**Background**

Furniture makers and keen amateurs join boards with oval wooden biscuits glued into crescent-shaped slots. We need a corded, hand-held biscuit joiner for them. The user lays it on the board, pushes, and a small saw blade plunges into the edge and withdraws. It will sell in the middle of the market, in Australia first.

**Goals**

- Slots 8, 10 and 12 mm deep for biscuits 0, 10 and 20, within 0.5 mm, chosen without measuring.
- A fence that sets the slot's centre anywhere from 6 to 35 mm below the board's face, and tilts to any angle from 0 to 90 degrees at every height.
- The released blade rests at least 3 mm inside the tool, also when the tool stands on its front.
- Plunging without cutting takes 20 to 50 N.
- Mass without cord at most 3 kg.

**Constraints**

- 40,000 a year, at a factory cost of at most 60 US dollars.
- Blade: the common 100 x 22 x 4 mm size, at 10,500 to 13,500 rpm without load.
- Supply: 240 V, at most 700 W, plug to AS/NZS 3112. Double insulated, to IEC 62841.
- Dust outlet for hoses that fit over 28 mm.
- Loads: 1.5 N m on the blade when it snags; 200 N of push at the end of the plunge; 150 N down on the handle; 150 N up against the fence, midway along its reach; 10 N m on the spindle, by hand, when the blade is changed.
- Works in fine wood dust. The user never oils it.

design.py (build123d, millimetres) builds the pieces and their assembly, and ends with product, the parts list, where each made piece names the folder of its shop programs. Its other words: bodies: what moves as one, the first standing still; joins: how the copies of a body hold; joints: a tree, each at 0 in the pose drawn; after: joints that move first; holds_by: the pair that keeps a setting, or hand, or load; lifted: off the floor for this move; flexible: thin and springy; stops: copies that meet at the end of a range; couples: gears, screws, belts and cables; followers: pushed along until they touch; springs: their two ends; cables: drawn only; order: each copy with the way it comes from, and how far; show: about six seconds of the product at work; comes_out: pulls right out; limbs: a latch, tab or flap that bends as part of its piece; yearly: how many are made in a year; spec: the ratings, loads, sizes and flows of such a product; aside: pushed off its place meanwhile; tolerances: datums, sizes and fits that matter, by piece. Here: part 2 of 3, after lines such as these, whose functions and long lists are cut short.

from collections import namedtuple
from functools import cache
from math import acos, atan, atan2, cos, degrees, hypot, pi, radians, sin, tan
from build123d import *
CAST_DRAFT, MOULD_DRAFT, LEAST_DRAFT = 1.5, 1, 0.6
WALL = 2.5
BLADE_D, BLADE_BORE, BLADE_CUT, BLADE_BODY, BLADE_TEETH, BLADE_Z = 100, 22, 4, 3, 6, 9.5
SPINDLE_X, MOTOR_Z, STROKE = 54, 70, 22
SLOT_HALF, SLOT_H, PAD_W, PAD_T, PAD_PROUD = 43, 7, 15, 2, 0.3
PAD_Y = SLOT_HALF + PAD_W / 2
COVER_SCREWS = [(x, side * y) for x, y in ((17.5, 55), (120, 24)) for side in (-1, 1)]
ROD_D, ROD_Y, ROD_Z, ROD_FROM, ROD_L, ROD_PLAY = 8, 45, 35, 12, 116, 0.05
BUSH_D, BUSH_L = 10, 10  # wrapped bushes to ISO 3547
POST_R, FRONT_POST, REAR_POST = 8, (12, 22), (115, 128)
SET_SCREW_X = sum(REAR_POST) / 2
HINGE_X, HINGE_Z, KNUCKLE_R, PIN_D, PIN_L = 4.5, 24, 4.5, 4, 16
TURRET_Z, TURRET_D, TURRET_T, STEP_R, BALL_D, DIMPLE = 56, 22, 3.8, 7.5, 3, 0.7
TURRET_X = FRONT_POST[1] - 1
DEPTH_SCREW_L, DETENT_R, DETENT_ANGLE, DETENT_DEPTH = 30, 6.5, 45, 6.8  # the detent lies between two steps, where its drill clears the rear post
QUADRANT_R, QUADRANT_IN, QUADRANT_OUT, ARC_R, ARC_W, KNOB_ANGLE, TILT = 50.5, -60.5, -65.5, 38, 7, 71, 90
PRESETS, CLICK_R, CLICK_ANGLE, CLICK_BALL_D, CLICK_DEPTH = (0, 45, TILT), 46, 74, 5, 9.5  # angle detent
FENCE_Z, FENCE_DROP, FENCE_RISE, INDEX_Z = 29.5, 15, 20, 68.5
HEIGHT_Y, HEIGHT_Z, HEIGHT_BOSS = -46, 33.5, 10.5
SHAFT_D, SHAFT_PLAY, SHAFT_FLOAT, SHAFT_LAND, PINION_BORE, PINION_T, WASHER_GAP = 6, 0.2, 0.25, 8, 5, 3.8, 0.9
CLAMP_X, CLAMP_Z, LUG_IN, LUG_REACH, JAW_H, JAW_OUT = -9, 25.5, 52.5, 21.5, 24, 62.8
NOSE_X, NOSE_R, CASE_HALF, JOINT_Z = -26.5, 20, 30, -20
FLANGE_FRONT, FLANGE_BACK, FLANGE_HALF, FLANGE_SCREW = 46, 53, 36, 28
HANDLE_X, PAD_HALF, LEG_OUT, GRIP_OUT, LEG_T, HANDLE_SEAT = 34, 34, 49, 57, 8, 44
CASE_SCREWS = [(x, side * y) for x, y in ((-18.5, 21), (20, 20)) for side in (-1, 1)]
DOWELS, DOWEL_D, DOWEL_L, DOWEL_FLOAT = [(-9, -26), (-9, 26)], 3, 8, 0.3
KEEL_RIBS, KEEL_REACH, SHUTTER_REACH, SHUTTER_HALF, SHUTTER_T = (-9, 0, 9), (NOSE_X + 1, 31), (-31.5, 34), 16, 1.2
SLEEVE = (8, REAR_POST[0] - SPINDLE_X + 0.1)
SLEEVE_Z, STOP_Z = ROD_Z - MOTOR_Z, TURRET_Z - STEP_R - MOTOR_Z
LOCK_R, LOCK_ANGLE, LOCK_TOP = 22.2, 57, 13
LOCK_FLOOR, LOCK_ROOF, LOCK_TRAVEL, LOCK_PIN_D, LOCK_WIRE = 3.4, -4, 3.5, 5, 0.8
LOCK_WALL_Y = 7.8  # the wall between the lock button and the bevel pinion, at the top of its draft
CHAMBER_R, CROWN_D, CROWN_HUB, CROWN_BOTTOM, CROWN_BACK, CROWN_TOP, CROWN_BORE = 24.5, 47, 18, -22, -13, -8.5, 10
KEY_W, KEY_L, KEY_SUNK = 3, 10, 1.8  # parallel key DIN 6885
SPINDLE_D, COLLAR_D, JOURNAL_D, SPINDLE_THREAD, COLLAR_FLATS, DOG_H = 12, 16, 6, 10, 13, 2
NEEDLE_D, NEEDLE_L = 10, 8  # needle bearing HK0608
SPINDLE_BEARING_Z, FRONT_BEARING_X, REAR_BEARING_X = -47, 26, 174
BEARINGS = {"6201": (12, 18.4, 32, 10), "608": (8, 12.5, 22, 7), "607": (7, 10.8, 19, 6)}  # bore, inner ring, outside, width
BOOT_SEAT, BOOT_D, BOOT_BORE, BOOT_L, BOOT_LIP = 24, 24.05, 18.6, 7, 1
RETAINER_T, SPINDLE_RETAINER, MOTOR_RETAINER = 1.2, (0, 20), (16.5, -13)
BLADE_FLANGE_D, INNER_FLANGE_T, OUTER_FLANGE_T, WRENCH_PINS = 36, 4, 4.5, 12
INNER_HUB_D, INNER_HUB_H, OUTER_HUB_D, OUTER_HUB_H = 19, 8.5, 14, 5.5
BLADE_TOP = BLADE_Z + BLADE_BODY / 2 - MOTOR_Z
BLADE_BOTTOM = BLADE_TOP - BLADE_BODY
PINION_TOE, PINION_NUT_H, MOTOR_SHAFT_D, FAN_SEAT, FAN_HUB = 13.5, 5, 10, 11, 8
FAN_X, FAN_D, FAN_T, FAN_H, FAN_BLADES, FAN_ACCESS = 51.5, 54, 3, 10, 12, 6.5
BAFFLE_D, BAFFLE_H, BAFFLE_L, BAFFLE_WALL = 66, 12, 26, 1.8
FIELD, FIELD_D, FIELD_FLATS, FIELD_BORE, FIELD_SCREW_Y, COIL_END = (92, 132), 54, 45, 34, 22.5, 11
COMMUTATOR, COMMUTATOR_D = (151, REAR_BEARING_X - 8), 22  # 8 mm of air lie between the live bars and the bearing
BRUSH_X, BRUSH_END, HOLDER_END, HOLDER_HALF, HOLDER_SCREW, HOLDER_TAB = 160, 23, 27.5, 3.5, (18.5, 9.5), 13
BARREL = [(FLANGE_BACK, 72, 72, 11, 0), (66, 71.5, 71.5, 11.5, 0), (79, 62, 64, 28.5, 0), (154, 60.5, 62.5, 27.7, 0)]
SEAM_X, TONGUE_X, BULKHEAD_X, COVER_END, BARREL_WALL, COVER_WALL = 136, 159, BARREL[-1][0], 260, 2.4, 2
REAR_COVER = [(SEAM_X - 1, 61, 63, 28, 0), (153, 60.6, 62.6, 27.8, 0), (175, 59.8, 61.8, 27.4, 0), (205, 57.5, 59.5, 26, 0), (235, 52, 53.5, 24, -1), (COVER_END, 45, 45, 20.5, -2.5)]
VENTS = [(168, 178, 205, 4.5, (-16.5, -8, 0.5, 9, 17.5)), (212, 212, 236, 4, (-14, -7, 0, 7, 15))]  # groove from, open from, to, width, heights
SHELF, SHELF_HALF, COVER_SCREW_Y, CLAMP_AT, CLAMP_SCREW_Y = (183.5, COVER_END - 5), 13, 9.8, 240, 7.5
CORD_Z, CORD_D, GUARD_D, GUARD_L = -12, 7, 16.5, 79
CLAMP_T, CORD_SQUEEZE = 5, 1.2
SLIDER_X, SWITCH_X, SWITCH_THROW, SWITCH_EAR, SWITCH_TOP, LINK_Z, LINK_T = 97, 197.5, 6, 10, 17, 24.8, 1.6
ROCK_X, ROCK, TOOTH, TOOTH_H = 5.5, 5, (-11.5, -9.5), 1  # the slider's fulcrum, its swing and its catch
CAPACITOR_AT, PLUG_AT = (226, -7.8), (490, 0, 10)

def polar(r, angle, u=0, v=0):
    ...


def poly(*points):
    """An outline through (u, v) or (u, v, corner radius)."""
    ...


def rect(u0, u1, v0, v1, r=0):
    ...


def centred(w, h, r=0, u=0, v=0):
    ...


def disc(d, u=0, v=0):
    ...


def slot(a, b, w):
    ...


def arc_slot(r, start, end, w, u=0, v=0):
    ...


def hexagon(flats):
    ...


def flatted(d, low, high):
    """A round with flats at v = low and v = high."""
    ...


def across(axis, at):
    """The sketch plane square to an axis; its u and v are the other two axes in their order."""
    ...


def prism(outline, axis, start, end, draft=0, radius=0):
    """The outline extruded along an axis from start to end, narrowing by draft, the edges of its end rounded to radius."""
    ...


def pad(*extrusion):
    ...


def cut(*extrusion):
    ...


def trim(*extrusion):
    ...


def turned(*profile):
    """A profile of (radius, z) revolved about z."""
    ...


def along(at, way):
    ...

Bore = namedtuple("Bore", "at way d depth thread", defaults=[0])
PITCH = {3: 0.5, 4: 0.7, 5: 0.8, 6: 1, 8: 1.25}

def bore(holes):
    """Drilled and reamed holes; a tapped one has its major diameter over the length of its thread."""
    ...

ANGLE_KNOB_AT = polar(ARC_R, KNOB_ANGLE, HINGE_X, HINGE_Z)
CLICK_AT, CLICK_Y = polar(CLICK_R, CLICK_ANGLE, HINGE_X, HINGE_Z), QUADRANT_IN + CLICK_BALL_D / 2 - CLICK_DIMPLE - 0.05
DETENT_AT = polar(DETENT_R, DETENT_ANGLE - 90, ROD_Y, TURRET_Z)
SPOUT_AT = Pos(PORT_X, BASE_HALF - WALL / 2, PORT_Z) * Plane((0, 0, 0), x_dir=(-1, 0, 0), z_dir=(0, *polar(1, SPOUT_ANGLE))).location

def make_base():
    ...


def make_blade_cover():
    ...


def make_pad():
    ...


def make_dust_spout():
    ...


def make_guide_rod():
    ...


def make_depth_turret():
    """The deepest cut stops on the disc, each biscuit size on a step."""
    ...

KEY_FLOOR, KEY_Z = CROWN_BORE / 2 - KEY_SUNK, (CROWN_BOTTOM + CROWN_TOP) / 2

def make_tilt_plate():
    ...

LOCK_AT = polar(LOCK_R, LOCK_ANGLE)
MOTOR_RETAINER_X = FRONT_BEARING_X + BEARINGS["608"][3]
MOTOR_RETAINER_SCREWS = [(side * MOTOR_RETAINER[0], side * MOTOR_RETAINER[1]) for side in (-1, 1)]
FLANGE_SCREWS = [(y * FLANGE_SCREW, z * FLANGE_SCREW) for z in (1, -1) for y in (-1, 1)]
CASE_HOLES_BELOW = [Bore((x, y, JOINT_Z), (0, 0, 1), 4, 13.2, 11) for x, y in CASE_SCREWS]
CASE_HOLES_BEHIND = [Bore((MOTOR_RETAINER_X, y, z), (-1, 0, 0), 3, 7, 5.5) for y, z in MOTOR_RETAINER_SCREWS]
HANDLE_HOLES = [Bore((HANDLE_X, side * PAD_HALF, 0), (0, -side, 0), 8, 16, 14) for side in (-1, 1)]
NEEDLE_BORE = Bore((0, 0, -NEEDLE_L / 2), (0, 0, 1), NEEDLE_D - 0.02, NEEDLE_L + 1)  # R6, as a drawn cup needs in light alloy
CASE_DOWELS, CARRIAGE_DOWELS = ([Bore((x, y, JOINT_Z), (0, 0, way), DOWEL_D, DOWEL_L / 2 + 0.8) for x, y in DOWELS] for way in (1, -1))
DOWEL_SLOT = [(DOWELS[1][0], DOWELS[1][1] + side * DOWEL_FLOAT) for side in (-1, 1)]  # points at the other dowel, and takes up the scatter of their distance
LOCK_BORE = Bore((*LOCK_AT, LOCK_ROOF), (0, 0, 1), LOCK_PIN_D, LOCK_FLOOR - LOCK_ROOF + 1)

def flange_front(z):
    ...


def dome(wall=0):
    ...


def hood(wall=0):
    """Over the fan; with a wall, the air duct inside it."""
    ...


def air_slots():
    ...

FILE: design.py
def handle_cores():
    return [prism(disc(6.2, HANDLE_X), "y", side * (PAD_HALF + 1), side * 22, MOULD_DRAFT) for side in (-1, 1)]

@cache
def gear_chamber():
    """"""
    with BuildPart() as upper:
        add(dome(3))
        trim(poly((-18, -17.5, 13), (12, -17.5, 3), (16, -15, 2), (23.5, -15, 2), (23.5, 15, 2), (16, 15, 2), (12, 17.5, 3), (-18, 17.5, 13)), "z", -8, 30, 2)
        cut(disc(NEEDLE_D + 7), "z", 30, -NEEDLE_L / 2, 2)
        cut(poly((-3.5, 10, 2), (16, LOCK_WALL_Y), (26, LOCK_WALL_Y), (26, 30), (-3.5, 30)), "z", 30, LOCK_FLOOR - 4.4, 2)
        cut(disc(LOCK_PIN_D + 5.5, *LOCK_AT), "z", LOCK_FLOOR, LOCK_ROOF, 2)
    with BuildPart() as room:
        add(turned((0, JOINT_Z), (CHAMBER_R, JOINT_Z), (CHAMBER_R - 0.3, -7.5), (20.5, -5), (16.5, -3), (9, -3), (8, -NEEDLE_L / 2), (0, -NEEDLE_L / 2)))
        cut(disc(LOCK_PIN_D + 5.5, *LOCK_AT), "z", LOCK_FLOOR, LOCK_ROOF, 2)
        add(upper.part)
        bosses = [shape for x, y in CASE_SCREWS[2:] for shape in (disc(8.2, x, y), rect(x, 30, y - 3, y + 3))]
        pad((rect(2, CHAMBER_R + 0.1, -27.3, 27.3, 1.5) - bosses).face(), "z", JOINT_Z, LOCK_ROOF, MOULD_DRAFT)
    return room.part


@cache
def fan_chamber():
    """"""
    with BuildPart() as room:
        pad(centred(63, 63, 21), "x", FLANGE_BACK, FLANGE_FRONT + 3, 2)
        pad(poly((-30.5, -17.4, 4), (30.5, -17.4, 4), (30.5, 3), (27.5, 17.4, 7), (-27.5, 17.4, 7), (-30.5, 3)), "x", FLANGE_FRONT + 3, FRONT_BEARING_X + 1.5, CAST_DRAFT)
        add(hood(WALL))
        cut(disc(28.5), "x", FRONT_BEARING_X, MOTOR_RETAINER_X, 2)
        for side, (y, z) in zip((-1, 1), MOTOR_RETAINER_SCREWS):
            cut(slot((y / 2, z / 2), (1.1 * y, 1.2 * z), 7.8), "x", FRONT_BEARING_X, MOTOR_RETAINER_X, 2)
            cut(rect(side * 22.5, side * 35, -7, 7, 3), "x", FRONT_BEARING_X, HANDLE_X + 7, 2)
        pad(disc(BEARINGS["608"][2] - 0.5), "x", MOTOR_RETAINER_X, FRONT_BEARING_X, CAST_DRAFT)
        pad(disc(17.5), "x", FRONT_BEARING_X, 21, CAST_DRAFT)
        for y, z in FLANGE_SCREWS:
            pad(disc(5, y, z), "x", FLANGE_BACK, FLANGE_FRONT, 1)
        add(air_slots())
        for half, z in ((18, -23.5), (14, -28.5)):  # lower air outlets
            pad(slot((-half, z), (half, z), 3), "x", FLANGE_FRONT + 3, FLANGE_FRONT, CAST_DRAFT)
    return room.part


@cache
def gear_case_casting():
    with BuildPart() as case:
        pad(poly((NOSE_X, -CASE_HALF, NOSE_R), (30, -CASE_HALF), (30, CASE_HALF), (NOSE_X, CASE_HALF, NOSE_R)), "z", JOINT_Z, 6, CAST_DRAFT)
        trim(poly((-30, JOINT_Z), (30, JOINT_Z), (30, 3), (-30, -4)), "y", -40, 40)
        fillet(case.faces().sort_by(Axis.Z)[-1].edges().filter_by(lambda e: e.center().X < 29), 2.5)
        add(dome())
        with BuildPart(mode=Mode.PRIVATE) as shoulder:
            pad(poly((-31.5, JOINT_Z), (31.5, JOINT_Z), (30.5, 19.6, 9), (-30.5, 19.6, 9)), "x", 22, FLANGE_FRONT + 1)
            trim(poly((22.5, JOINT_Z), (48, JOINT_Z), (48, 20), (24.5, 20)), "y", -40, 40)
            fillet(shoulder.faces().sort_by(Axis.X)[0].edges().filter_by(lambda e: e.center().Z > JOINT_Z + 1), 4)
        add(shoulder.part)
        add(hood())
        with BuildPart(mode=Mode.PRIVATE) as flange:
            pad(poly((FLANGE_HALF, JOINT_Z), (FLANGE_HALF - 0.7, FLANGE_HALF, 10), (0.7 - FLANGE_HALF, FLANGE_HALF, 10), (-FLANGE_HALF, JOINT_Z),
                     (0.2 - FLANGE_HALF, -FLANGE_HALF, 10), (FLANGE_HALF - 0.2, -FLANGE_HALF, 10)), "x", FLANGE_FRONT, FLANGE_BACK)
            trim(poly(*((flange_front(z), z) for z in (-40, JOINT_Z, 40)), (FLANGE_BACK, 40), (FLANGE_BACK, -40)), "y", -40, 40)
        add(flange.part)
        for angle, side in ((90 * k, side) for k in range(4) for side in (-1, 1)):  # lips that centre the barrel
            pad(rect(side * 18.5, side * 22.5, 31.2, FLANGE_HALF - BARREL_WALL - 0.15, 0.6).rotate(Axis.Z, angle), "x", FLANGE_BACK, FLANGE_BACK + 2, 3)
        with BuildPart(mode=Mode.PRIVATE) as pads:
            pad(poly((23, JOINT_Z), (FLANGE_FRONT + 1, JOINT_Z), (FLANGE_FRONT + 1, 11), (26, 11, 9)), "y", -36, 36)
            trim(centred(200, 2 * PAD_HALF + 1.6), "z", JOINT_Z, 12, LEAST_DRAFT)
        add(pads.part)
        with BuildPart(mode=Mode.PRIVATE) as arrow:  # the blade's way of turning
            pad(poly((-12, 9.5), (-13, 3), (-13, -6), (-11.5, -14.5), (-7, -13.5), (-8.5, -6), (-8.5, 2), (-4, 3.5)), "z", 0, 20)
            add(Pos(0, 0, 0.4) * dome(), mode=Mode.INTERSECT)
        add(arrow.part)
        cut(poly((0.2, 14.4, 3), (22.3, 9.2, 6), (22.3, 40), (0.2, 40)), "z", LOCK_FLOOR, 22, -3)  # room for the lock button
        add([gear_chamber(), fan_chamber(), *handle_cores()], mode=Mode.SUBTRACT)
        for x, y in CASE_SCREWS:
            cut(disc(3, x, y), "z", JOINT_Z, JOINT_Z + 9, 2)
        cut(disc(NEEDLE_D - 1), "z", -NEEDLE_L / 2, NEEDLE_L / 2, 3)
    return case.part


@cache
def make_gear_case():
    with BuildPart() as case:
        add(gear_case_casting())
        cut(disc(BEARINGS["608"][2]), "x", MOTOR_RETAINER_X, FRONT_BEARING_X)
        for side in (-1, 1):
            cut(rect(15, HANDLE_X + 10, -30, 30), "y", side * PAD_HALF, side * 40)
        bore([NEEDLE_BORE, LOCK_BORE, *CASE_DOWELS, *CASE_HOLES_BELOW, *CASE_HOLES_BEHIND, *HANDLE_HOLES])
        cut(slot(*DOWEL_SLOT, DOWEL_D), "z", JOINT_Z, JOINT_Z + CASE_DOWELS[1].depth)
    return case.part


SPINDLE_RETAINER_Z = SPINDLE_BEARING_Z + BEARINGS["6201"][3]
SPINDLE_RETAINER_SCREWS = [(0, side * SPINDLE_RETAINER[1]) for side in (-1, 1)]
SPINDLE_SEAT = Bore((0, 0, SPINDLE_RETAINER_Z), (0, 0, -1), *BEARINGS["6201"][2:])
STOP_LUG_L = 8
SLEEVE_BORES = [Bore((SLEEVE[1], y, SLEEVE_Z), (-1, 0, 0), BUSH_D, SLEEVE[1] - SLEEVE[0] + 2) for y in (-ROD_Y, ROD_Y)]
STOP_BORE = Bore((SLEEVE[0], ROD_Y, STOP_Z), (1, 0, 0), 5, STOP_LUG_L + 4, STOP_LUG_L + 2)
CARRIAGE_HOLES = [Bore((x, y, SPINDLE_RETAINER_Z), (0, 0, -1), 4, 11, 8.5) for x, y in SPINDLE_RETAINER_SCREWS]


def sleeve_cores(y):
    return [prism(disc(BUSH_D - 0.6, y, SLEEVE_Z), "x", x, sum(SLEEVE) / 2, MOULD_DRAFT) for x in SLEEVE]

@cache
def carriage_casting():
    top, web_end, seat = SLEEVE_Z + POST_R, 36, BEARINGS["6201"][2]
    with BuildPart() as carriage:
        pad(poly((NOSE_X + 0.5, 0.5 - CASE_HALF, NOSE_R - 3), (32, 0.5 - CASE_HALF, 3), (32, CASE_HALF - 0.5, 3), (NOSE_X + 0.5, CASE_HALF - 0.5, NOSE_R - 3)), "z", SLEEVE_Z, JOINT_Z, CAST_DRAFT)
        pad(disc(seat + 12), "z", SLEEVE_Z, SPINDLE_RETAINER_Z - WALL, 3)
        pad(disc(seat + 7), "z", SPINDLE_RETAINER_Z, SPINDLE_BEARING_Z - 3, CAST_DRAFT)
        for side, (x, y) in zip((-1, 1), SPINDLE_RETAINER_SCREWS):
            pad(disc(14.5, x, y), "z", SLEEVE_Z, SPINDLE_RETAINER_Z - WALL, 3)
            pad(disc(9, x, y), "z", SPINDLE_RETAINER_Z, SPINDLE_BEARING_Z - 3, CAST_DRAFT)
            pad(disc(2 * POST_R, side * ROD_Y, SLEEVE_Z), "x", *SLEEVE)
            pad(rect(SLEEVE[0] + 0.5, web_end, side * 27, side * (ROD_Y - 0.5)), "z", SLEEVE_Z, top - 0.4, 2)
            cut(rect(SLEEVE[0] + 3.5, web_end - 3, side * 28, side * (ROD_Y - POST_R - 0.5), 1.5), "z", SLEEVE_Z, top - 3, 3, 1)
            cut(disc(9.6, x, y), "z", SPINDLE_RETAINER_Z, JOINT_Z, -2)
            cut(disc(3, x, y), "z", SPINDLE_RETAINER_Z, SPINDLE_RETAINER_Z - 8, 2)
            add(sleeve_cores(side * ROD_Y), mode=Mode.SUBTRACT)
        for y in KEEL_RIBS:  # they hold the shutter down
            pad(rect(*KEEL_REACH, y - 1.5, y + 1.5, 1), "z", SLEEVE_Z, SPINDLE_BEARING_Z - 2.8, CAST_DRAFT)
        with BuildPart(mode=Mode.PRIVATE) as lug:  # for the depth screw
            pad(poly((ROD_Y - 5.3, top - 3), (ROD_Y + 5.3, top - 3), (ROD_Y + 5, STOP_Z + 5, 4.5), (ROD_Y - 5, STOP_Z + 5, 4.5)), "x", SLEEVE[0], SLEEVE[0] + STOP_LUG_L + 1)
            trim(rect(0, SLEEVE[0] + STOP_LUG_L + 0.04, 30, 60), "z", top - 3, 0, LEAST_DRAFT)
        add(lug.part)
        # Grease well and bearing seat
        cut(disc(seat + 6), "z", SPINDLE_RETAINER_Z, JOINT_Z, -2)
        well = poly((NOSE_X + 3.5, 3.5 - CASE_HALF, NOSE_R - 6), (29, 3.5 - CASE_HALF, 2), (29, CASE_HALF - 3.5, 2), (NOSE_X + 3.5, CASE_HALF - 3.5, NOSE_R - 6))
        bosses = [slot((x, y), (1.5 * x, 1.5 * y), d) for places, d in ((CASE_SCREWS, 9.4), (DOWELS, 6.4)) for x, y in places]
        cut((well - bosses).face(), "z", JOINT_Z, SLEEVE_Z + 3, 3)
        cut(disc(seat - 0.5), "z", SPINDLE_RETAINER_Z, SPINDLE_BEARING_Z, MOULD_DRAFT)
        cut(disc(seat - 6), "z", SPINDLE_BEARING_Z, SPINDLE_BEARING_Z - 3, 3)
        for x, y in CASE_SCREWS:
            cut(disc(5, x, y), "z", JOINT_Z, SLEEVE_Z, MOULD_DRAFT)
    return carriage.part


@cache
def make_carriage():
    with BuildPart() as carriage:
        add(carriage_casting())
        cut(disc(SPINDLE_SEAT.d), "z", SPINDLE_RETAINER_Z, SPINDLE_BEARING_Z)
        bore([*SLEEVE_BORES, STOP_BORE, *CARRIAGE_HOLES, *CARRIAGE_DOWELS])
    return carriage.part


def make_shutter():
    """Slides on the deck under the carriage and closes the spindle's slot. Its ring sits in the bearing boss, and its fork on the middle rib."""
    ring = BEARINGS["6201"][2] - 6.6
    with BuildPart() as shutter:
        pad(rect(*SHUTTER_REACH, -SHUTTER_HALF, SHUTTER_HALF, 3), "z", 0, SHUTTER_T)
        pad(disc(ring), "z", SHUTTER_T, SHUTTER_T + 2.3, MOULD_DRAFT)
        for side in (-1, 1):
            pad(rect(22, KEEL_REACH[1], side * 1.4, side * 2.6), "z", SHUTTER_T, SHUTTER_T + 2.8, MOULD_DRAFT)
        Hole(ring / 2 - 1.4)
    return shutter.part


RETAINERS = {"spindle": (SPINDLE_RETAINER[1], 18, 4.4, 28, 4.5), "motor": (hypot(*MOTOR_RETAINER), 12.8, 3.6, 18, 3.4)}  # screws, ring, ears, opening, holes


def retainer_outline(kind):
    reach, ring, ear = RETAINERS[kind][:3]
    outline = (disc(2 * ring) + slot((-reach, 0), (reach, 0), 2 * ear)).face()
    return outline.fillet_2d(1.5, [v for v in outline.vertices() if abs(hypot(v.X, v.Y) - ring) < 0.01])


def make_retainer(kind):
    """Holds a bearing's outer ring in its seat."""
    reach, _, _, opening, hole = RETAINERS[kind]
    with BuildPart() as plate:
        pad(retainer_outline(kind), "z", 0, RETAINER_T)
        Cylinder(opening / 2, 10, mode=Mode.SUBTRACT)
        with PolarLocations(reach, 2):
            Hole(hole / 2)
    return plate.part


RING_T, RING_GROOVE = 1, 9.6
SPINDLE_TIP, SPINDLE_TOP = BLADE_BOTTOM - OUTER_FLANGE_T - 0.2, NEEDLE_L / 2 - 0.5
COLLAR_Z = BLADE_TOP + INNER_HUB_H
SPINDLE_GROOVES = [(SPINDLE_RETAINER_Z, 11.5), (CROWN_TOP, RING_GROOVE)]  # DIN 471 rings 12 and 10
SPINDLE_RELIEF, SEAT_END, JOURNAL_Z = BLADE_BOTTOM + OUTER_HUB_H, SPINDLE_RETAINER_Z + 3, CROWN_TOP + 2.5
SEAT_R, JOURNAL_R, GEAR_SEAT_R, FLANGE_SEAT_R = SPINDLE_D / 2 + 0.005, JOURNAL_D / 2 - 0.002, CROWN_BORE / 2 + 0.01, SPINDLE_D / 2 - 0.01
SPINDLE_FOOT = [(SPINDLE_THREAD / 2 - 0.7, SPINDLE_TIP), (SPINDLE_THREAD / 2, SPINDLE_TIP + 0.7), (SPINDLE_THREAD / 2, SPINDLE_RELIEF + 2), (FLANGE_SEAT_R, SPINDLE_RELIEF + 2), (FLANGE_SEAT_R, COLLAR_Z), (COLLAR_D / 2, COLLAR_Z)]

SPINDLE_HEAD = [(JOURNAL_R - 0.5, SPINDLE_TOP), (JOURNAL_R, SPINDLE_TOP - 0.5), (JOURNAL_R, JOURNAL_Z), (GEAR_SEAT_R - 0.06, JOURNAL_Z), (GEAR_SEAT_R - 0.06, CROWN_TOP), (GEAR_SEAT_R, CROWN_TOP - 0.6),
                (GEAR_SEAT_R, CROWN_BOTTOM), (SEAT_R - 0.1, CROWN_BOTTOM), (SEAT_R - 0.1, SEAT_END + 0.4), (SEAT_R, SEAT_END), (SEAT_R, SPINDLE_BEARING_Z), (COLLAR_D / 2, SPINDLE_BEARING_Z)]
KEY_ENDS = [(0, KEY_Z + side * (KEY_L - KEY_W) / 2) for side in (-1, 1)]


@cache
def make_spindle():
    """A key drives it, and flats on its collar drive the inner flange."""
    with BuildPart() as spindle:
        add(turned((0, SPINDLE_TIP), *SPINDLE_FOOT, *SPINDLE_HEAD[::-1], (0, SPINDLE_TOP)))
        add(turned(*((r, SPINDLE_RELIEF + z) for r, z in ((4.25, 0), (6, 0), (6, 2), (4.25, 2)))), mode=Mode.SUBTRACT)
        for z, d in SPINDLE_GROOVES:
            add(turned((d / 2, z), (8, z), (8, z + RING_T + 0.1), (d / 2, z + RING_T + 0.1)), mode=Mode.SUBTRACT)
        for side in (-1, 1):
            cut(rect(-9, 9, side * COLLAR_FLATS / 2, side * 9), "z", COLLAR_Z, COLLAR_Z + DOG_H + 0.2)
        cut(slot(*KEY_ENDS, KEY_W), "y", KEY_FLOOR, SPINDLE_D)
    return spindle.part


SPIGOT_D, SPIGOT_H, FLANGE_RECESS, RECESS_TOP = BLADE_BORE - 0.02, 2.5, OUTER_HUB_D + 1, OUTER_HUB_H - BLADE_BODY + 0.5


def inner_flange_outline():
    return flatted(BLADE_FLANGE_D, -16, 16)


def make_inner_flange(stock=0):
    """Its spigot centres the blade's 22 mm bore; two dogs straddle the spindle's collar."""
    dog = (disc(INNER_HUB_D - 0.6) & rect(-5.5, 5.5, COLLAR_FLATS / 2 + 0.1, INNER_HUB_D)).face()
    with BuildPart() as flange:
        pad(inner_flange_outline(), "z", -stock, INNER_FLANGE_T)
        pad(disc(SPIGOT_D + 2 * stock), "z", 0, -SPIGOT_H)
        pad(disc(INNER_HUB_D), "z", INNER_FLANGE_T, INNER_HUB_H)
        if stock:
            pad((disc(INNER_HUB_D - 0.6) & centred(INNER_HUB_D, COLLAR_FLATS)).face(), "z", INNER_HUB_H, INNER_HUB_H + stock)
        for angle in (0, 180):
            pad(dog.rotate(Axis.Z, angle), "z", INNER_HUB_H, INNER_HUB_H + DOG_H, 5)
        cut(disc(FLANGE_RECESS), "z", RECESS_TOP, -SPIGOT_H)
        Hole(SPINDLE_D / 2 - stock)
    return flange.part


WRENCH_HOLES = [Bore((side * WRENCH_PINS, 0, -OUTER_FLANGE_T), (0, 0, 1), 4, OUTER_FLANGE_T + 1) for side in (-1, 1)]


def make_outer_flange():
    """Thread M10 x 1."""
    r, hub = BLADE_FLANGE_D / 2, OUTER_HUB_D / 2
    with BuildPart() as flange:
        add(turned((SPINDLE_THREAD / 2, -OUTER_FLANGE_T), (r, -OUTER_FLANGE_T), (r, -0.5), (r - 0.5, 0), (hub, 0), (hub, OUTER_HUB_H), (SPINDLE_THREAD / 2, OUTER_HUB_H)))
        bore(WRENCH_HOLES)
    return flange.part


LOCK_TIP, LOCK_PIN_TOP, LOCK_HEAD = CROWN_TOP + 0.8, LOCK_TOP - 0.8, 3
LOCK_GROOVE, LOCK_GROOVE_D = LOCK_ROOF - LOCK_WIRE - 0.05, LOCK_PIN_D - LOCK_WIRE  # DIN 7993 ring A5


@cache
def make_lock_pin():
    """Knurled where the button is moulded on."""
    r, groove, top = LOCK_PIN_D / 2 - 0.05, LOCK_GROOVE_D / 2, LOCK_PIN_TOP
    with BuildPart() as pin:
        add(turned((0, LOCK_TIP), (r - 0.3, LOCK_TIP), (r, LOCK_TIP + 0.3), (r, LOCK_GROOVE), (groove, LOCK_GROOVE), (groove, LOCK_ROOF), (r, LOCK_ROOF), (r, top - 0.3), (r - 0.3, top), (0, top)))
    return pin.part


def make_lock_button():
    foot = LOCK_FLOOR + LOCK_TRAVEL
    with BuildPart() as button:
        pad(poly((-11.5, -2.8, 2.5), (9, -7.7, 5.5), (9, 7.7, 5.5), (-11.5, 2.8, 2.5)), "z", foot, LOCK_TOP, 3)
        fillet(button.edges().group_by(Axis.Z)[-1], 1)
        cut(slot((-0.2, 0), (3, 0), 7.6), "z", foot, LOCK_TOP - LOCK_HEAD, 3)
        cut(slot((-8.5, 0), (-7, 0), 2.6), "z", foot, LOCK_TOP - 2, 3)
        cut(disc(3.4), "z", LOCK_TOP, LOCK_PIN_TOP, 10)
        add(make_lock_pin(), mode=Mode.SUBTRACT)
    return button.part


# Bridge handle: origin on the axis of its two screws
EAR_SEAT, EAR_H = 9, 14


def leg_face(inset=0):
    """The outer face of the right leg from the foot up, as (y, z)."""
    return [(LEG_OUT - inset, -20), (LEG_OUT - inset, 24), (GRIP_OUT - inset, 54), (GRIP_OUT - inset, 110)]


def grip_outline():
    return poly((-9, 78, 8.9), (0, 78), (26, 79, 11.5), (26, 103.5, 11.5), (0, 104.5), (-9, 104.5, 8.9))


@cache
def handle_hollows():
    """What is sunk into the right leg from outside: ribbed pockets, the grip's bore and the screw's seat."""
    with BuildPart() as hollows:
        field = poly((-4.6, 15), (17.5, 15), (22.4, 58), (22.8, 77.5), (-4.6, 77.5))
        to_depth = lambda depth: prism(poly(*leg_face(depth), (70, 110), (70, -20)), "x", -20, 30)
        for z0, z1, depth in ((15, 19, 2), (21.5, 38, LEG_T - WALL), (40.5, 57, LEG_T - WALL), (59.5, 77.5, LEG_T - WALL)):
            for x0, x1 in ((-10, 6.5), (9, 30)):
                add(prism((field & rect(x0, x1, z0, z1)).face(), "y", GRIP_OUT, LEG_OUT - LEG_T, MOULD_DRAFT) & to_depth(depth))
        add(prism(field, "y", GRIP_OUT, LEG_OUT - LEG_T, MOULD_DRAFT) & to_depth(0.8))
        pad(poly((-6, 81, 6), (23, 81, 6.5), (23, 101, 9), (-6, 101, 9)), "y", GRIP_OUT, 0, LEAST_DRAFT)
        pad(disc(18), "y", LEG_OUT, HANDLE_SEAT, 2)
        pad(disc(8.8), "y", HANDLE_SEAT, PAD_HALF, MOULD_DRAFT)
    return hollows.part


def foot_relief():
    """Thins the foot from behind, on its inner side."""
    outline = poly((0, -15), (30, -15), (30, 19.2), (-6, 18.8), (-6, 11.8), (0, 11.6)) - disc(23)
    return prism(outline.face(), "y", 38, 46) & prism(rect(30, HANDLE_SEAT + 0.9, -30, 30), "x", 30, -7, LEAST_DRAFT)


def ear_hollows():
    return [prism(disc(9.4, FLANGE_SCREW, FLANGE_SCREW), "x", 0, EAR_SEAT, 2), prism(disc(4.8, FLANGE_SCREW, FLANGE_SCREW), "x", EAR_SEAT, 13, 1)]


@cache
def make_handle():
    outer = Wire.make_polygon([(0, y, z) for y, z in leg_face()], close=False)
    on_outer_edge = lambda edge: edge.bounding_box().size.Z > 0.01 and outer.distance_to((0, *list(edge @ 0.5)[1:])) < 0.01
    with BuildPart() as handle:
        with BuildSketch(Plane.XZ.offset(-GRIP_OUT)) as side:
            with BuildLine():
                Polyline(polar(13, 165), (-7.5, 26), (-7.5, 54), (-9, 87), (26, 91), (25, 52), (20, 12), polar(13, -35))
                ThreePointArc(polar(13, -35), (0, -13), polar(13, 165))
            make_face()
            add(grip_outline())
        extrude(amount=GRIP_OUT - LEG_OUT + LEG_T + 1)
        section = poly((70, -20), *leg_face(LEG_T), (70, 110))
        add(prism(section, "x", 0, 30, LEAST_DRAFT).fuse(prism(section, "x", 0, -20, LEAST_DRAFT)), mode=Mode.INTERSECT)
        trim(poly((0, -20), *leg_face(), (0, 110)), "x", -20, 30)
        pad(grip_outline(), "y", 0, GRIP_OUT - 1)
        fillet(handle.edges().filter_by(on_outer_edge), 1.5)
        pad(disc(18), "y", PAD_HALF, HANDLE_SEAT)
        back = flange_front(FLANGE_SCREW - EAR_H / 2) - HANDLE_X
        pad(poly((21, FLANGE_SCREW - EAR_H / 2, 2), (43, FLANGE_SCREW - EAR_H / 2), (46, FLANGE_SCREW + EAR_H / 2), (21, FLANGE_SCREW + EAR_H / 2, 2)), "x", 0, back, MOULD_DRAFT)
        cut(rect(34.7, 41, FLANGE_SCREW - 4.5, FLANGE_SCREW + 4.5, 1), "x", back, WALL, 2)
        for z, y in ((FLANGE_SCREW - EAR_H / 2 + 1.3, 41.5), (FLANGE_SCREW + EAR_H / 2 - 1.3, 44)):
            pad(poly((1, 32), (1, y + 1), (-6, y + 1)), "z", z - 0.9, z + 0.9)
        add([handle_hollows(), foot_relief(), *ear_hollows()], mode=Mode.SUBTRACT)
        mirror(about=Plane.XZ)
    return handle.part


# Motor housing
def lofted(rows, wall=0, ruled=True):
    return Solid.make_loft([across("x", x) * centred(w - 2 * wall, h - 2 * wall, r - wall, 0, z).outer_wire() for x, w, h, r, z in rows], ruled)


def between(a, b, x, ease=lambda t: t):
    t = ease((x - a[0]) / (b[0] - a[0]))
    return (x, *(u + (v - u) * t for u, v in zip(a[1:], b[1:])))


def barrel_body(wall=0, end=TONGUE_X + 1):
    flange, (a, b) = BARREL[0], ((x - wall / 2, *size) for x, *size in BARREL[1:3])
    blend = [between(a, b, a[0] + (b[0] - a[0]) * k / 5, lambda t: (t + t * t * (3 - 2 * t)) / 2) for k in range(6)]
    return lofted([flange, a], wall).fuse(lofted(blend, wall, False), lofted([b, between(*BARREL[2:], end)], wall))


def behind_seam(gap=0):
    return prism(poly((SEAM_X + gap, -60), (SEAM_X + gap, 20.5, 10), (TONGUE_X + gap, 29.5, 2), (TONGUE_X + gap, 60), (300, 60), (300, -60)), "y", -60, 60)


SPIGOT = [between(*BARREL[2:], SEAM_X - 4), BARREL[3]]
HOLDER_SCREWS = [(side * HOLDER_SCREW[0], side * HOLDER_SCREW[1]) for side in (-1, 1)]
SLIDER_LEGS = 4.4
SLIDER_Z, SLIDER_HALF = BARREL[2][2] / 2, 7
SLIDER_WINDOW = (SLIDER_X + TOOTH[0] - 0.2, SLIDER_X + SLIDER_LEGS + 1, -3.2, 3.2)
CATCH, CATCH_Z = (SLIDER_X - SWITCH_THROW + TOOTH[0] - 0.1, SLIDER_X - SWITCH_THROW + TOOTH[1] + 0.5, -2.8, 2.8), SLIDER_Z - TOOTH_H - 0.15


def bridge_room():
    return prism(centred(29.6, 27), "x", BULKHEAD_X - WALL, REAR_BEARING_X, MOULD_DRAFT)


def cover_screw_holes():
    return [prism(disc(2.9, side * COVER_SCREW_Y), "x", COVER_END - COVER_WALL, SHELF[1] - 9, LEAST_DRAFT) for side in (-1, 1)]


@cache
def barrel_room():
    """"""
    inner = BULKHEAD_X - WALL
    with BuildPart() as room:
        add(barrel_body(BARREL_WALL, SEAM_X - 3))
        add(lofted([SPIGOT[0], between(*BARREL[2:], inner)], COVER_WALL + 2.3))
        for y, z in FLANGE_SCREWS:
            cut(disc(10, y, z), "x", 90, FLANGE_BACK, LEAST_DRAFT)
            pad(disc(3.5, y, z), "x", FLANGE_BACK, FLANGE_BACK + 15.5, LEAST_DRAFT)
        for angle in range(0, 360, 90):  # ledges for the baffle, ribs round the field
            cut(rect(30.3, 38, -1.1, 1.1).rotate(Axis.Z, angle), "x", 80, FLANGE_BACK + BAFFLE_H, LEAST_DRAFT)
            rib = prism(rect(25, 38, -1.4, 1.4).rotate(Axis.Z, angle + 45), "x", inner, FIELD[0] - 4, LEAST_DRAFT)
            add(rib - prism(disc(FIELD_D + 0.1), "x", 0, inner), mode=Mode.SUBTRACT)
        for side, (y, z) in zip((-1, 1), HOLDER_SCREWS):
            cut(rect(side * (FIELD_SCREW_Y - 3.8), side * 36, -3.8, 3.8, 3), "x", inner, FIELD[1], LEAST_DRAFT)
            pad(disc(2.9, side * FIELD_SCREW_Y), "x", FIELD[1], FIELD[1] + 14, LEAST_DRAFT)
            cut(disc(6.4, y, z), "x", inner, inner - 7, MOULD_DRAFT)
            cut(rect(side * 3, side * 5.6, LINK_Z + LINK_T + 0.25, 38), "x", inner, SLIDER_X + ROCK_X + 0.5, LEAST_DRAFT)  # guide for the switch link
            pad(poly((-13, side * 18), (13, side * 18), (13, side * 23), (5.3, side * 26.65), (-5.3, side * 26.65), (-13, side * 23)), "x", inner, BULKHEAD_X)
        add(bridge_room())
        seat, deep = BOOT_SEAT / 2, BOOT_L + 0.5
        add(across("x", REAR_BEARING_X) * turned((0, 0), (seat + 0.6, 0), (seat, 1), (seat, deep), (0, deep)))
    return room.part

@cache
def make_barrel():
    with BuildPart() as barrel:
        add(barrel_body())
        add(behind_seam(), mode=Mode.SUBTRACT)
        add(lofted(SPIGOT, COVER_WALL + 0.1))
        # Bridge for the rear bearing, and the shelf for switch, capacitor and cord clamp
        for outline, start, end in ((centred(28, 33), BULKHEAD_X, REAR_BEARING_X + WALL), (disc(BOOT_SEAT + 4.5), REAR_BEARING_X, SHELF[0])):
            pad(outline, "x", start, end, MOULD_DRAFT)
            cut(poly((end, 0), (end - 0.3, 17), (SHELF[1], 0), (end - 0.3, -17)), "y", -15, 15)
        pad(poly((SHELF[0] - 1, -11), (SHELF[0] + 8, -SHELF_HALF), (SHELF[1], -SHELF_HALF), (SHELF[1], SHELF_HALF), (SHELF[0] + 8, SHELF_HALF), (SHELF[0] - 1, 11)), "z", -WALL / 2, WALL / 2)
        pad(centred(2.2, 10, 0, CLAMP_AT), "z", 0, CORD_Z + CORD_D / 2 - CORD_SQUEEZE, MOULD_DRAFT)
        pad(rect(SHELF[1] - 2.2, SHELF[1], -8, 8), "z", 0, CORD_Z + CORD_D / 2 + 1, MOULD_DRAFT)
        cut(disc(9, CLAMP_AT - 17, 5), "z", -WALL, WALL)
        for side, (y, z) in zip((-1, 1), HOLDER_SCREWS):
            cut(disc(4.6, side * (FIELD_SCREW_Y + 0.8)), "x", BULKHEAD_X, FIELD[1] + 15.2, 2)
            for y0, y1, edge, way, high in ((15, 25, -HOLDER_HALF, -1, 9), (16, 22, HOLDER_TAB, 1, 3)):  # the channel that a brush holder lies in
                pad(rect(side * y0, side * y1, side * (edge + way * 0.05), side * (edge + way * 1.85)), "x", BULKHEAD_X, BULKHEAD_X + high, LEAST_DRAFT)
            pad(disc(7, side * COVER_SCREW_Y), "x", SHELF[1] - 11, COVER_END - COVER_WALL)
            for x, reach, foot in ((SWITCH_X, SWITCH_EAR, -8.5), (CLAMP_AT, CLAMP_SCREW_Y, CORD_Z - 2)):
                pad(disc(6.6, x, side * reach), "z", 0, foot, MOULD_DRAFT)
                cut(disc(2.5, x, side * reach), "z", foot, WALL / 2, LEAST_DRAFT)
            pad(centred(12, 1.6, 0, CAPACITOR_AT[0], CAPACITOR_AT[1] + side * 4.4), "z", 0, 6, MOULD_DRAFT)
        add([barrel_room(), *cover_screw_holes()], mode=Mode.SUBTRACT)
        for y, z in HOLDER_SCREWS:
            cut(disc(2.5, y, z), "x", BULKHEAD_X - WALL - 7, BULKHEAD_X, LEAST_DRAFT)
        cut(rect(*SLIDER_WINDOW), "z", 28, 40)
        cut(rect(*CATCH), "z", CATCH_Z, 40)
    return barrel.part


@cache
def cover_body(wall=0):
    with BuildPart() as body:
        add(lofted(REAR_COVER, wall, False))
        if wall > 0:
            trim(centred(80, 80), "x", 0, COVER_END - wall)
        fillet(body.faces().sort_by(Axis.X)[-1].edges(), 4 - wall)
    return body.part


@cache
def cover_vents():
    """The right side's slots; the front ones run out in shallow grooves."""
    vents = []
    for groove, start, end, width, heights in VENTS:
        for z in heights:
            vents.append(prism(slot((start + width / 2, z), (end - width / 2, z), width), "y", 33, 12, MOULD_DRAFT))
            if groove < start:
                vents.append(prism(slot((groove + width / 2, z), (start + width, z), width), "y", 33, 12, MOULD_DRAFT) - cover_body(0.7))
    return vents


@cache
def make_rear_cover(stock=0):
    """Stock thickens the outside, for the mould."""
    with BuildPart() as cover:
        add(cover_body(-stock))
        add(cover_body(COVER_WALL), mode=Mode.SUBTRACT)
        add(behind_seam(0.3), mode=Mode.INTERSECT)
        for vent in cover_vents():
            add([vent, vent.mirror(Plane.XZ)], mode=Mode.SUBTRACT)
        for d, y, z in ((GUARD_D + 0.1, 0, CORD_Z), (3.8, -COVER_SCREW_Y, 0), (3.8, COVER_SCREW_Y, 0)):
            cut(disc(d, y, z), "x", COVER_END - COVER_WALL - 2, COVER_END)
    return cover.part


def make_cord_guard():
    """Its flange lies between the shelf and the rear cover"""
    r, flange = GUARD_D / 2, SHELF[1] - COVER_END + 0.1
    with BuildPart() as guard:
        add(turned((5.8, flange), (r + 1.2, flange), (r + 1.2, -COVER_WALL - 0.6), (r, -COVER_WALL - 0.6), (r, 0), (7.2, GUARD_L - 4), (8.2, GUARD_L - 4, 0.8), (8.2, GUARD_L, 1.5), (CORD_D / 2 + 0.1, GUARD_L)))
    return guard.part


def make_bearing_boot():
    """Its lip snaps over the rear bearing, which stretches it to 0.35 over the barrel's seat. A taper leads it in, and it stops 0.5 short of the floor."""
    inner, width, r = BOOT_BORE / 2, BEARINGS["607"][3], BOOT_D / 2
    with BuildPart() as boot:
        add(turned((inner, 0), (inner - 0.7, 0), (inner - 0.7, -0.3), (inner + 0.3, -BOOT_LIP), (r, -BOOT_LIP), (r, BOOT_L - 1.5), (r - 0.8, BOOT_L), (7.5, BOOT_L), (7.5, width), (inner, width)))
    return boot.part


def make_cord_clamp():
    """"""
    with BuildPart() as clamp:
        pad(slot((0, -CLAMP_SCREW_Y), (0, CLAMP_SCREW_Y), 7), "z", 0, -CLAMP_T)
        cut(disc(CORD_D, 0, 2), "x", -4, 4)
        with Locations((0, -CLAMP_SCREW_Y), (0, CLAMP_SCREW_Y)):
            Hole(1.6)
    return clamp.part


def make_slider():
    """Thumb slider; a post drives the link, and two barbed legs snap through it. Pushed forward, its tooth drops into the barrel's catch."""
    hook = LINK_Z - SLIDER_Z - 0.15
    ribs = [p for x in (5, 2, -1, -4) for p in ((x + 1, 2.2), (x, 3.2), (x - 1, 2.2))]
    leg = [(-1.2, 1), (0, 1), (0, hook), (0.6, hook), (0.6, hook - 0.3), (-0.3, hook - 1.4), (-1.2, hook - 1.4)]
    with BuildPart() as slider:
        for side in (-1, 1):
            pad(poly((-12, 0), (ROCK_X, 0), (14.5, 1), (14.5, 3.2), (12.5, 3.6), (7.5, 2.2), *ribs, (-7.5, 3.8), (-9.5, 3.8), (-12, 1.5)), "y", 0, side * SLIDER_HALF, LEAST_DRAFT)
            pad(poly(*((side * (SLIDER_LEGS + x), z) for x, z in leg)), "y", -1.8, 1.8)
        pad(rect(-2, 2, hook - 0.3, 1), "y", -3, 3)
        pad(poly((TOOTH[0], 1), (TOOTH[0], 0), (TOOTH[1] - 0.6, -TOOTH_H), (TOOTH[1], -TOOTH_H), (TOOTH[1], 1)), "y", -2.5, 2.5)
    return slider.part


def make_switch_link():
    """Origin under the slider."""
    far = SWITCH_X - SLIDER_X
    with BuildPart() as link:
        pad(rect(-9, far + 4.2, -5, 5, 1), "z", 0, LINK_T)
        for length, width in ((4.2, 6.2), (2 * SLIDER_LEGS + 0.1, 3.9)):
            cut(centred(length, width), "z", 0, LINK_T)
        for side in (-1, 1):
            pad(centred(2, 8, 0, far + side * 3.1), "z", 0, SWITCH_TOP + 1 - LINK_Z, LEAST_DRAFT)
    return link.part


def make_fan():
    """Pressed on the armature's knurl, up to a shoulder, before the rotor is balanced. Two holes pass the motor retainer's screws and their driver."""
    with BuildPart() as fan:
        pad(disc(FAN_D), "z", 0, FAN_T)
        pad(disc(FAN_SEAT + 6), "z", FAN_T, FAN_HUB, MOULD_DRAFT)
        for k in range(FAN_BLADES):
            pad(rect(14, FAN_D / 2 - 0.2, -0.8, 0.8).rotate(Axis.Z, 360 * (k + 0.5) / FAN_BLADES), "z", FAN_T, FAN_H, MOULD_DRAFT)
        Hole(FAN_SEAT / 2 - 0.05)
        with PolarLocations(hypot(*MOTOR_RETAINER), 2):
            Hole(FAN_ACCESS / 2)
    return fan.part

def make_baffle():
    """Its flange fills the barrel's mouth and lies on the gear case, so that the fan draws only through the motor."""
    r, wall, half = BAFFLE_D / 2, BAFFLE_WALL, FLANGE_HALF - BARREL_WALL - 0.2
    with BuildPart() as baffle:
        for w, h in ((2 * half, 36.6), (36.6, 2 * half), (62, 62)):  # notched for the gear case's lips
            pad(centred(w, h), "z", 0, wall)
        with Locations(*FLANGE_SCREWS):
            Hole(4.8)
        cut(disc(BAFFLE_D - 2 * wall), "z", 0, wall)
        add(turned((r, wall), (r - 0.15, BAFFLE_H), (24, BAFFLE_H), (21.5, BAFFLE_L), (19.7, BAFFLE_L), (22.5, BAFFLE_H - wall), (r - 2, BAFFLE_H - wall), (r - wall, wall)))
    return baffle.part


def make_blade():
    r, rim = BLADE_D / 2, BLADE_D / 2 - 2
    with BuildPart() as blade:
        pad(disc(2 * rim), "z", -BLADE_BODY / 2, BLADE_BODY / 2)
        for angle in (360 * k / BLADE_TEETH for k in range(BLADE_TEETH)):
            cut(poly((r - 11, 1, 3), (r + 2, -0.5), (r + 2, -20), (r - 11, -8, 3)).rotate(Axis.Z, angle), "z", -BLADE_CUT, BLADE_CUT)
            pad(poly((r - 0.02, -0.6), (r - 0.9, 2.6), (r - 6, 3), (r - 6, 0.2)).rotate(Axis.Z, angle), "z", -BLADE_CUT / 2, BLADE_CUT / 2)
        Hole(BLADE_BORE / 2)
    return blade.part


ARMATURE_TIP = PINION_TOE - PINION_NUT_H - 0.2


def make_armature():
    """The nut clamps pinion and front bearing against a shoulder. The fan's seat has a straight knurl, drawn plain"""
    nut, stack, front, rear = ARMATURE_TIP, FIELD_BORE / 2 - 0.5, BEARINGS["608"][0] / 2 + 0.002, BEARINGS["607"][0] / 2 + 0.004
    steps = [(PINION_BORE / 2, nut), (front, FRONT_BEARING_X), (MOTOR_SHAFT_D / 2, MOTOR_RETAINER_X), (FAN_SEAT / 2, FAN_X), (7, FAN_X + FAN_HUB),
             (14, FIELD[0] - 14), (stack, FIELD[0]), (14, FIELD[1]), (8, FIELD[1] + 14),
             (COMMUTATOR_D / 2, COMMUTATOR[0]), (4.75, COMMUTATOR[1]), (rear, REAR_BEARING_X), (0, REAR_BEARING_X + BEARINGS["607"][3])]
    with BuildPart() as armature:
        add(turned((0, nut), *(p for (r, z), (_, end) in zip(steps, steps[1:]) for p in ((r, z), (r, end))), steps[-1]))
        cut(rect(-3, 3, -3, 0.5 - PINION_BORE / 2), "z", nut, FRONT_BEARING_X)
    return armature.part


def make_field():
    with BuildPart() as field:
        pad(flatted(FIELD_D, -FIELD_FLATS / 2, FIELD_FLATS / 2), "x", *FIELD)
        for side in (-1, 1):
            pad(arc_slot(19.8, side * 55, side * 125, 4.6), "x", FIELD[0] - COIL_END, FIELD[1] + COIL_END)
            cut(disc(4, side * FIELD_SCREW_Y), "x", *FIELD)
        cut(disc(FIELD_BORE), "x", *FIELD)
    return field.part


def make_brush_holder():
    with BuildPart() as holder:
        pad(centred(10, 2 * HOLDER_HALF), "y", COMMUTATOR_D / 2 + 1.5, HOLDER_END)
        pad(rect(15, 22.5, -HOLDER_HALF, HOLDER_TAB), "x", BULKHEAD_X - BRUSH_X, -5)
        cut(centred(8.2, 5.2), "y", 0, HOLDER_END - 0.8)
        cut(disc(3.2, *HOLDER_SCREW), "x", -10, 0)
    return holder.part


def make_brush():
    with BuildPart() as brush:
        pad(centred(8, 5), "y", 10, BRUSH_END)
        cut(disc(COMMUTATOR_D), "x", -5, 5)
    return brush.part


SWITCH_TERMINALS = [(13, -4, 6), (13, 4, 6), (-9, -7, 11), (-9, 7, 11)]


def make_switch():
    """Its terminals lie deep in the body, out of reach from the vents."""
    with BuildPart() as switch:
        pad(centred(26, 14), "z", WALL / 2, SWITCH_TOP)
        pad(centred(7, 2 * SWITCH_EAR + 7), "z", WALL / 2, WALL / 2 + 1.5)
        cut(rect(-SWITCH_THROW - 2, 2, -2.6, 2.6), "z", SWITCH_TOP - 3, SWITCH_TOP)
        bore(Bore(at, way, 2.5, 4) for at, way in zip(SWITCH_TERMINALS, ((-1, 0, 0), (-1, 0, 0), (0, 1, 0), (0, -1, 0))))
        for side in (-1, 1):
            cut(disc(3.2, 0, side * SWITCH_EAR), "z", 0, 5)
    return switch.part


def make_plug():
    """Two flat pins to AS/NZS 3112."""
    with BuildPart() as plug:
        pad(centred(32, 20, 8), "x", 0, -34, 5)
        for side in (-1, 1):
            pad(centred(1.6, 6.4).rotate(Axis.Z, side * 30).translate((side * 6.85, 0)), "x", 0, 17)
    return plug.part


def tube(outer, inner, length):
    with BuildPart() as part:
        pad(disc(outer), "z", 0, length)
        Hole(inner / 2)
    return part.part


def bearing_rings(kind):
    inside, ring, outside, width = BEARINGS[kind]
    return tube(ring, inside, width), tube(outside, ring + 0.6, width)


WASHER_DRAWN = 1.1


def make_wave_washer():
    """Free it is 1.4 high, and 0.9 between knob and fence; drawn 0.1 into each"""
    with BuildPart() as washer:
        add(tube(11.5, 6.4, 2))
        trim((disc(40.5, 0, WASHER_DRAWN - 20.25) - disc(40, 0, WASHER_DRAWN - 20.25)).face(), "y", -6, 6)
    return washer.part


def make_clip(groove, outside, thick, gap):
    with BuildPart() as clip:
        add(tube(outside, groove, thick))
        cut(rect(0, outside, -gap / 2, gap / 2), "z", 0, thick)
    return clip.part


PAN_HEADS = {2.9: (5.5, 2.4), 3: (5.6, 2.4), 3.5: (6.6, 2.9), 4: (8, 3.1), 4.2: (8, 3.5), 5: (9.5, 3.7), 8: (16, 6)}


@cache
def make_pan_screw(d, length):
    """ISO 7045, or a tapping screw with its point."""
    (head, high), point = PAN_HEADS[d], (0.4 * d, 0.12 * d) if d in PITCH else (0.1 * d, 0.8 * d)
    with BuildPart() as screw:
        add(turned((0, -length), (point[0], -length), (d / 2, point[1] - length), (d / 2, 0), (head / 2, 0), (head / 2, 0.72 * high, 0.3 * high), (0.22 * head, high), (0, high)))
        for axis in "xy":
            cut(poly((-0.3 * head, high + 0.1), (-0.08 * head, 0.3 * high), (0.08 * head, 0.3 * high), (0.3 * head, high + 0.1)), axis, -0.055 * head, 0.055 * head)
    return screw.part


def socket_screw(flats, *profile):
    with BuildPart() as screw:
        add(turned(*profile))
        cut(hexagon(flats), "z", profile[-1][1], profile[-1][1] - 2)
    return screw.part


@cache
def make_hex_bolt(d, length):
    flats, high = {5: (8, 3.5), 6: (10, 4)}[d]
    with BuildPart() as bolt:
        pad(hexagon(flats), "z", 0, high)
        pad(disc(d), "z", 0, -length)
    return bolt.part


def make_nut(high):
    with BuildPart() as nut:
        pad(hexagon(8), "z", 0, high)
        Hole(2.5)
    return nut.part


Spring = namedtuple("Spring", "wire outer coils free fitted")
SPRINGS = {
    "Return spring": Spring(0.9, 13.1, 13, 87.8, SPINDLE_X + SLEEVE[0] - FRONT_POST[1] + 0.1),
    "Detent spring": Spring(0.35, 2.8, 5, 6, DETENT_DEPTH - BALL_D + DIMPLE),
    "Angle spring": Spring(0.6, 4.7, 4, 8, QUADRANT_IN + CLICK_DEPTH - CLICK_Y - CLICK_BALL_D / 2),
    "Lock spring": Spring(0.5, 6.4, 2.5, 9.8, LOCK_TOP - LOCK_HEAD - LOCK_FLOOR),
    "Brush spring": Spring(0.35, 4.8, 6, 13, HOLDER_END - 0.8 - BRUSH_END),
}


def make_spring(name):
    spring = SPRINGS[name]
    return tube(spring.outer, spring.outer - 2 * spring.wire, spring.fitted)


if __name__ == "__main__":
    X, Y, Z = Vector(1, 0, 0), Vector(0, 1, 0), Vector(0, 0, 1)
    head, hinge, fence = Pos(SPINDLE_X, 0, MOTOR_Z), Pos(HINGE_X, 0, HINGE_Z), Pos(0, 0, FENCE_Z)
    motor = head * Plane.YZ.location
    sides = (-1, 1)
    angle_knob = Plane((ANGLE_KNOB_AT[0], QUADRANT_OUT - 1.6, ANGLE_KNOB_AT[1]), x_dir=X, z_dir=-Y).location * Rot(0, 0, -20)
    height_knob = fence * Plane((-HEIGHT_BOSS - WASHER_GAP, HEIGHT_Y, HEIGHT_Z), x_dir=Y, z_dir=-X).location * Rot(0, 0, 30)
    lock_knob = fence * Plane((CLAMP_X, JAW_OUT + 1, CLAMP_Z), x_dir=X, z_dir=Y).location
    turret = Plane((TURRET_X, ROD_Y, TURRET_Z), x_dir=-Z, z_dir=X).location
    detent, lock = along((TURRET_X, *DETENT_AT), X), head * Pos(LOCK_AT)
    stop_head = TURRET_X + TURRET_T + STROKE + DEPTH_SCREW_L
    brushes = [head * Pos(BRUSH_X) * Rot(angle, 0, 0) for angle in (180, 0)]
    click = along((CLICK_AT[0], CLICK_Y, CLICK_AT[1]), Y)
    rings = {kind: bearing_rings(kind) for kind in BEARINGS}
    bush, nut = tube(BUSH_D + 0.03, ROD_D, BUSH_L), make_nut(4.7)
    rod, rubber_pad, holder, brush = make_guide_rod(), make_pad(), make_brush_holder(), make_brush()
    sole_screw = socket_screw(2.5, (0, -16), (2, -16), (2, -2.48), (4.48, 0), (0, 0))
    set_screw = socket_screw(2, (0, -4), (1.5, -4), (2, -3.5), (2, 0), (0, 0))
    hinge_pin = turned((0, 0), (1.6, 0), (PIN_D / 2 + 0.01, 0.4), (PIN_D / 2 + 0.01, 6), (PIN_D / 2, PIN_L / 2), (PIN_D / 2, PIN_L - 0.4), (1.6, PIN_L), (0, PIN_L))  # three ridges, 4.2 across, are drawn as an even swelling
    assembly = Compound(children=[
        Location() * make_base(),  # Base-1
        Location() * make_blade_cover(),  # Blade cover-1
        *[Plane.YZ.location * Pos(s * PAD_Y, BLADE_Z, -PAD_PROUD) * rubber_pad for s in sides],  # Anti-slip pad
        *[along((x, y, 0.22), -Z) * sole_screw for x, y in COVER_SCREWS],  # Sole screw
        SPOUT_AT * make_dust_spout(),  # Dust spout-1
        *[along((ROD_FROM, s * ROD_Y, ROD_Z), X) * rod for s in sides],  # Guide rod
        *[Pos(SET_SCREW_X, s * ROD_Y, ROD_Z + (ROD_D - ROD_PLAY) / 2 + 4) * set_screw for s in sides],  # Set screw
        *[along((FRONT_POST[1] - 0.1, s * ROD_Y, ROD_Z), X) * make_spring("Return spring") for s in sides],  # Return spring
        turret * make_depth_turret(),  # Depth turret-1
        turret * socket_screw(3, (0, -7), (2, -7), (2, 0), (2.5, 0), (2.5, 4), (4.5, 4), (4.5, 7), (0, 7)),  # Turret screw-1
        detent * Pos(0, 0, DIMPLE - BALL_D / 2) * Solid.make_sphere(BALL_D / 2),  # Detent ball-1
        detent * Pos(0, 0, -DETENT_DEPTH) * make_spring("Detent spring"),  # Detent spring-1
        click * Solid.make_sphere(CLICK_BALL_D / 2),  # Angle ball-1
        click * Pos(0, 0, CLICK_BALL_D / 2) * make_spring("Angle spring"),  # Angle spring-1
        hinge * make_tilt_plate(),  # Tilt plate-1
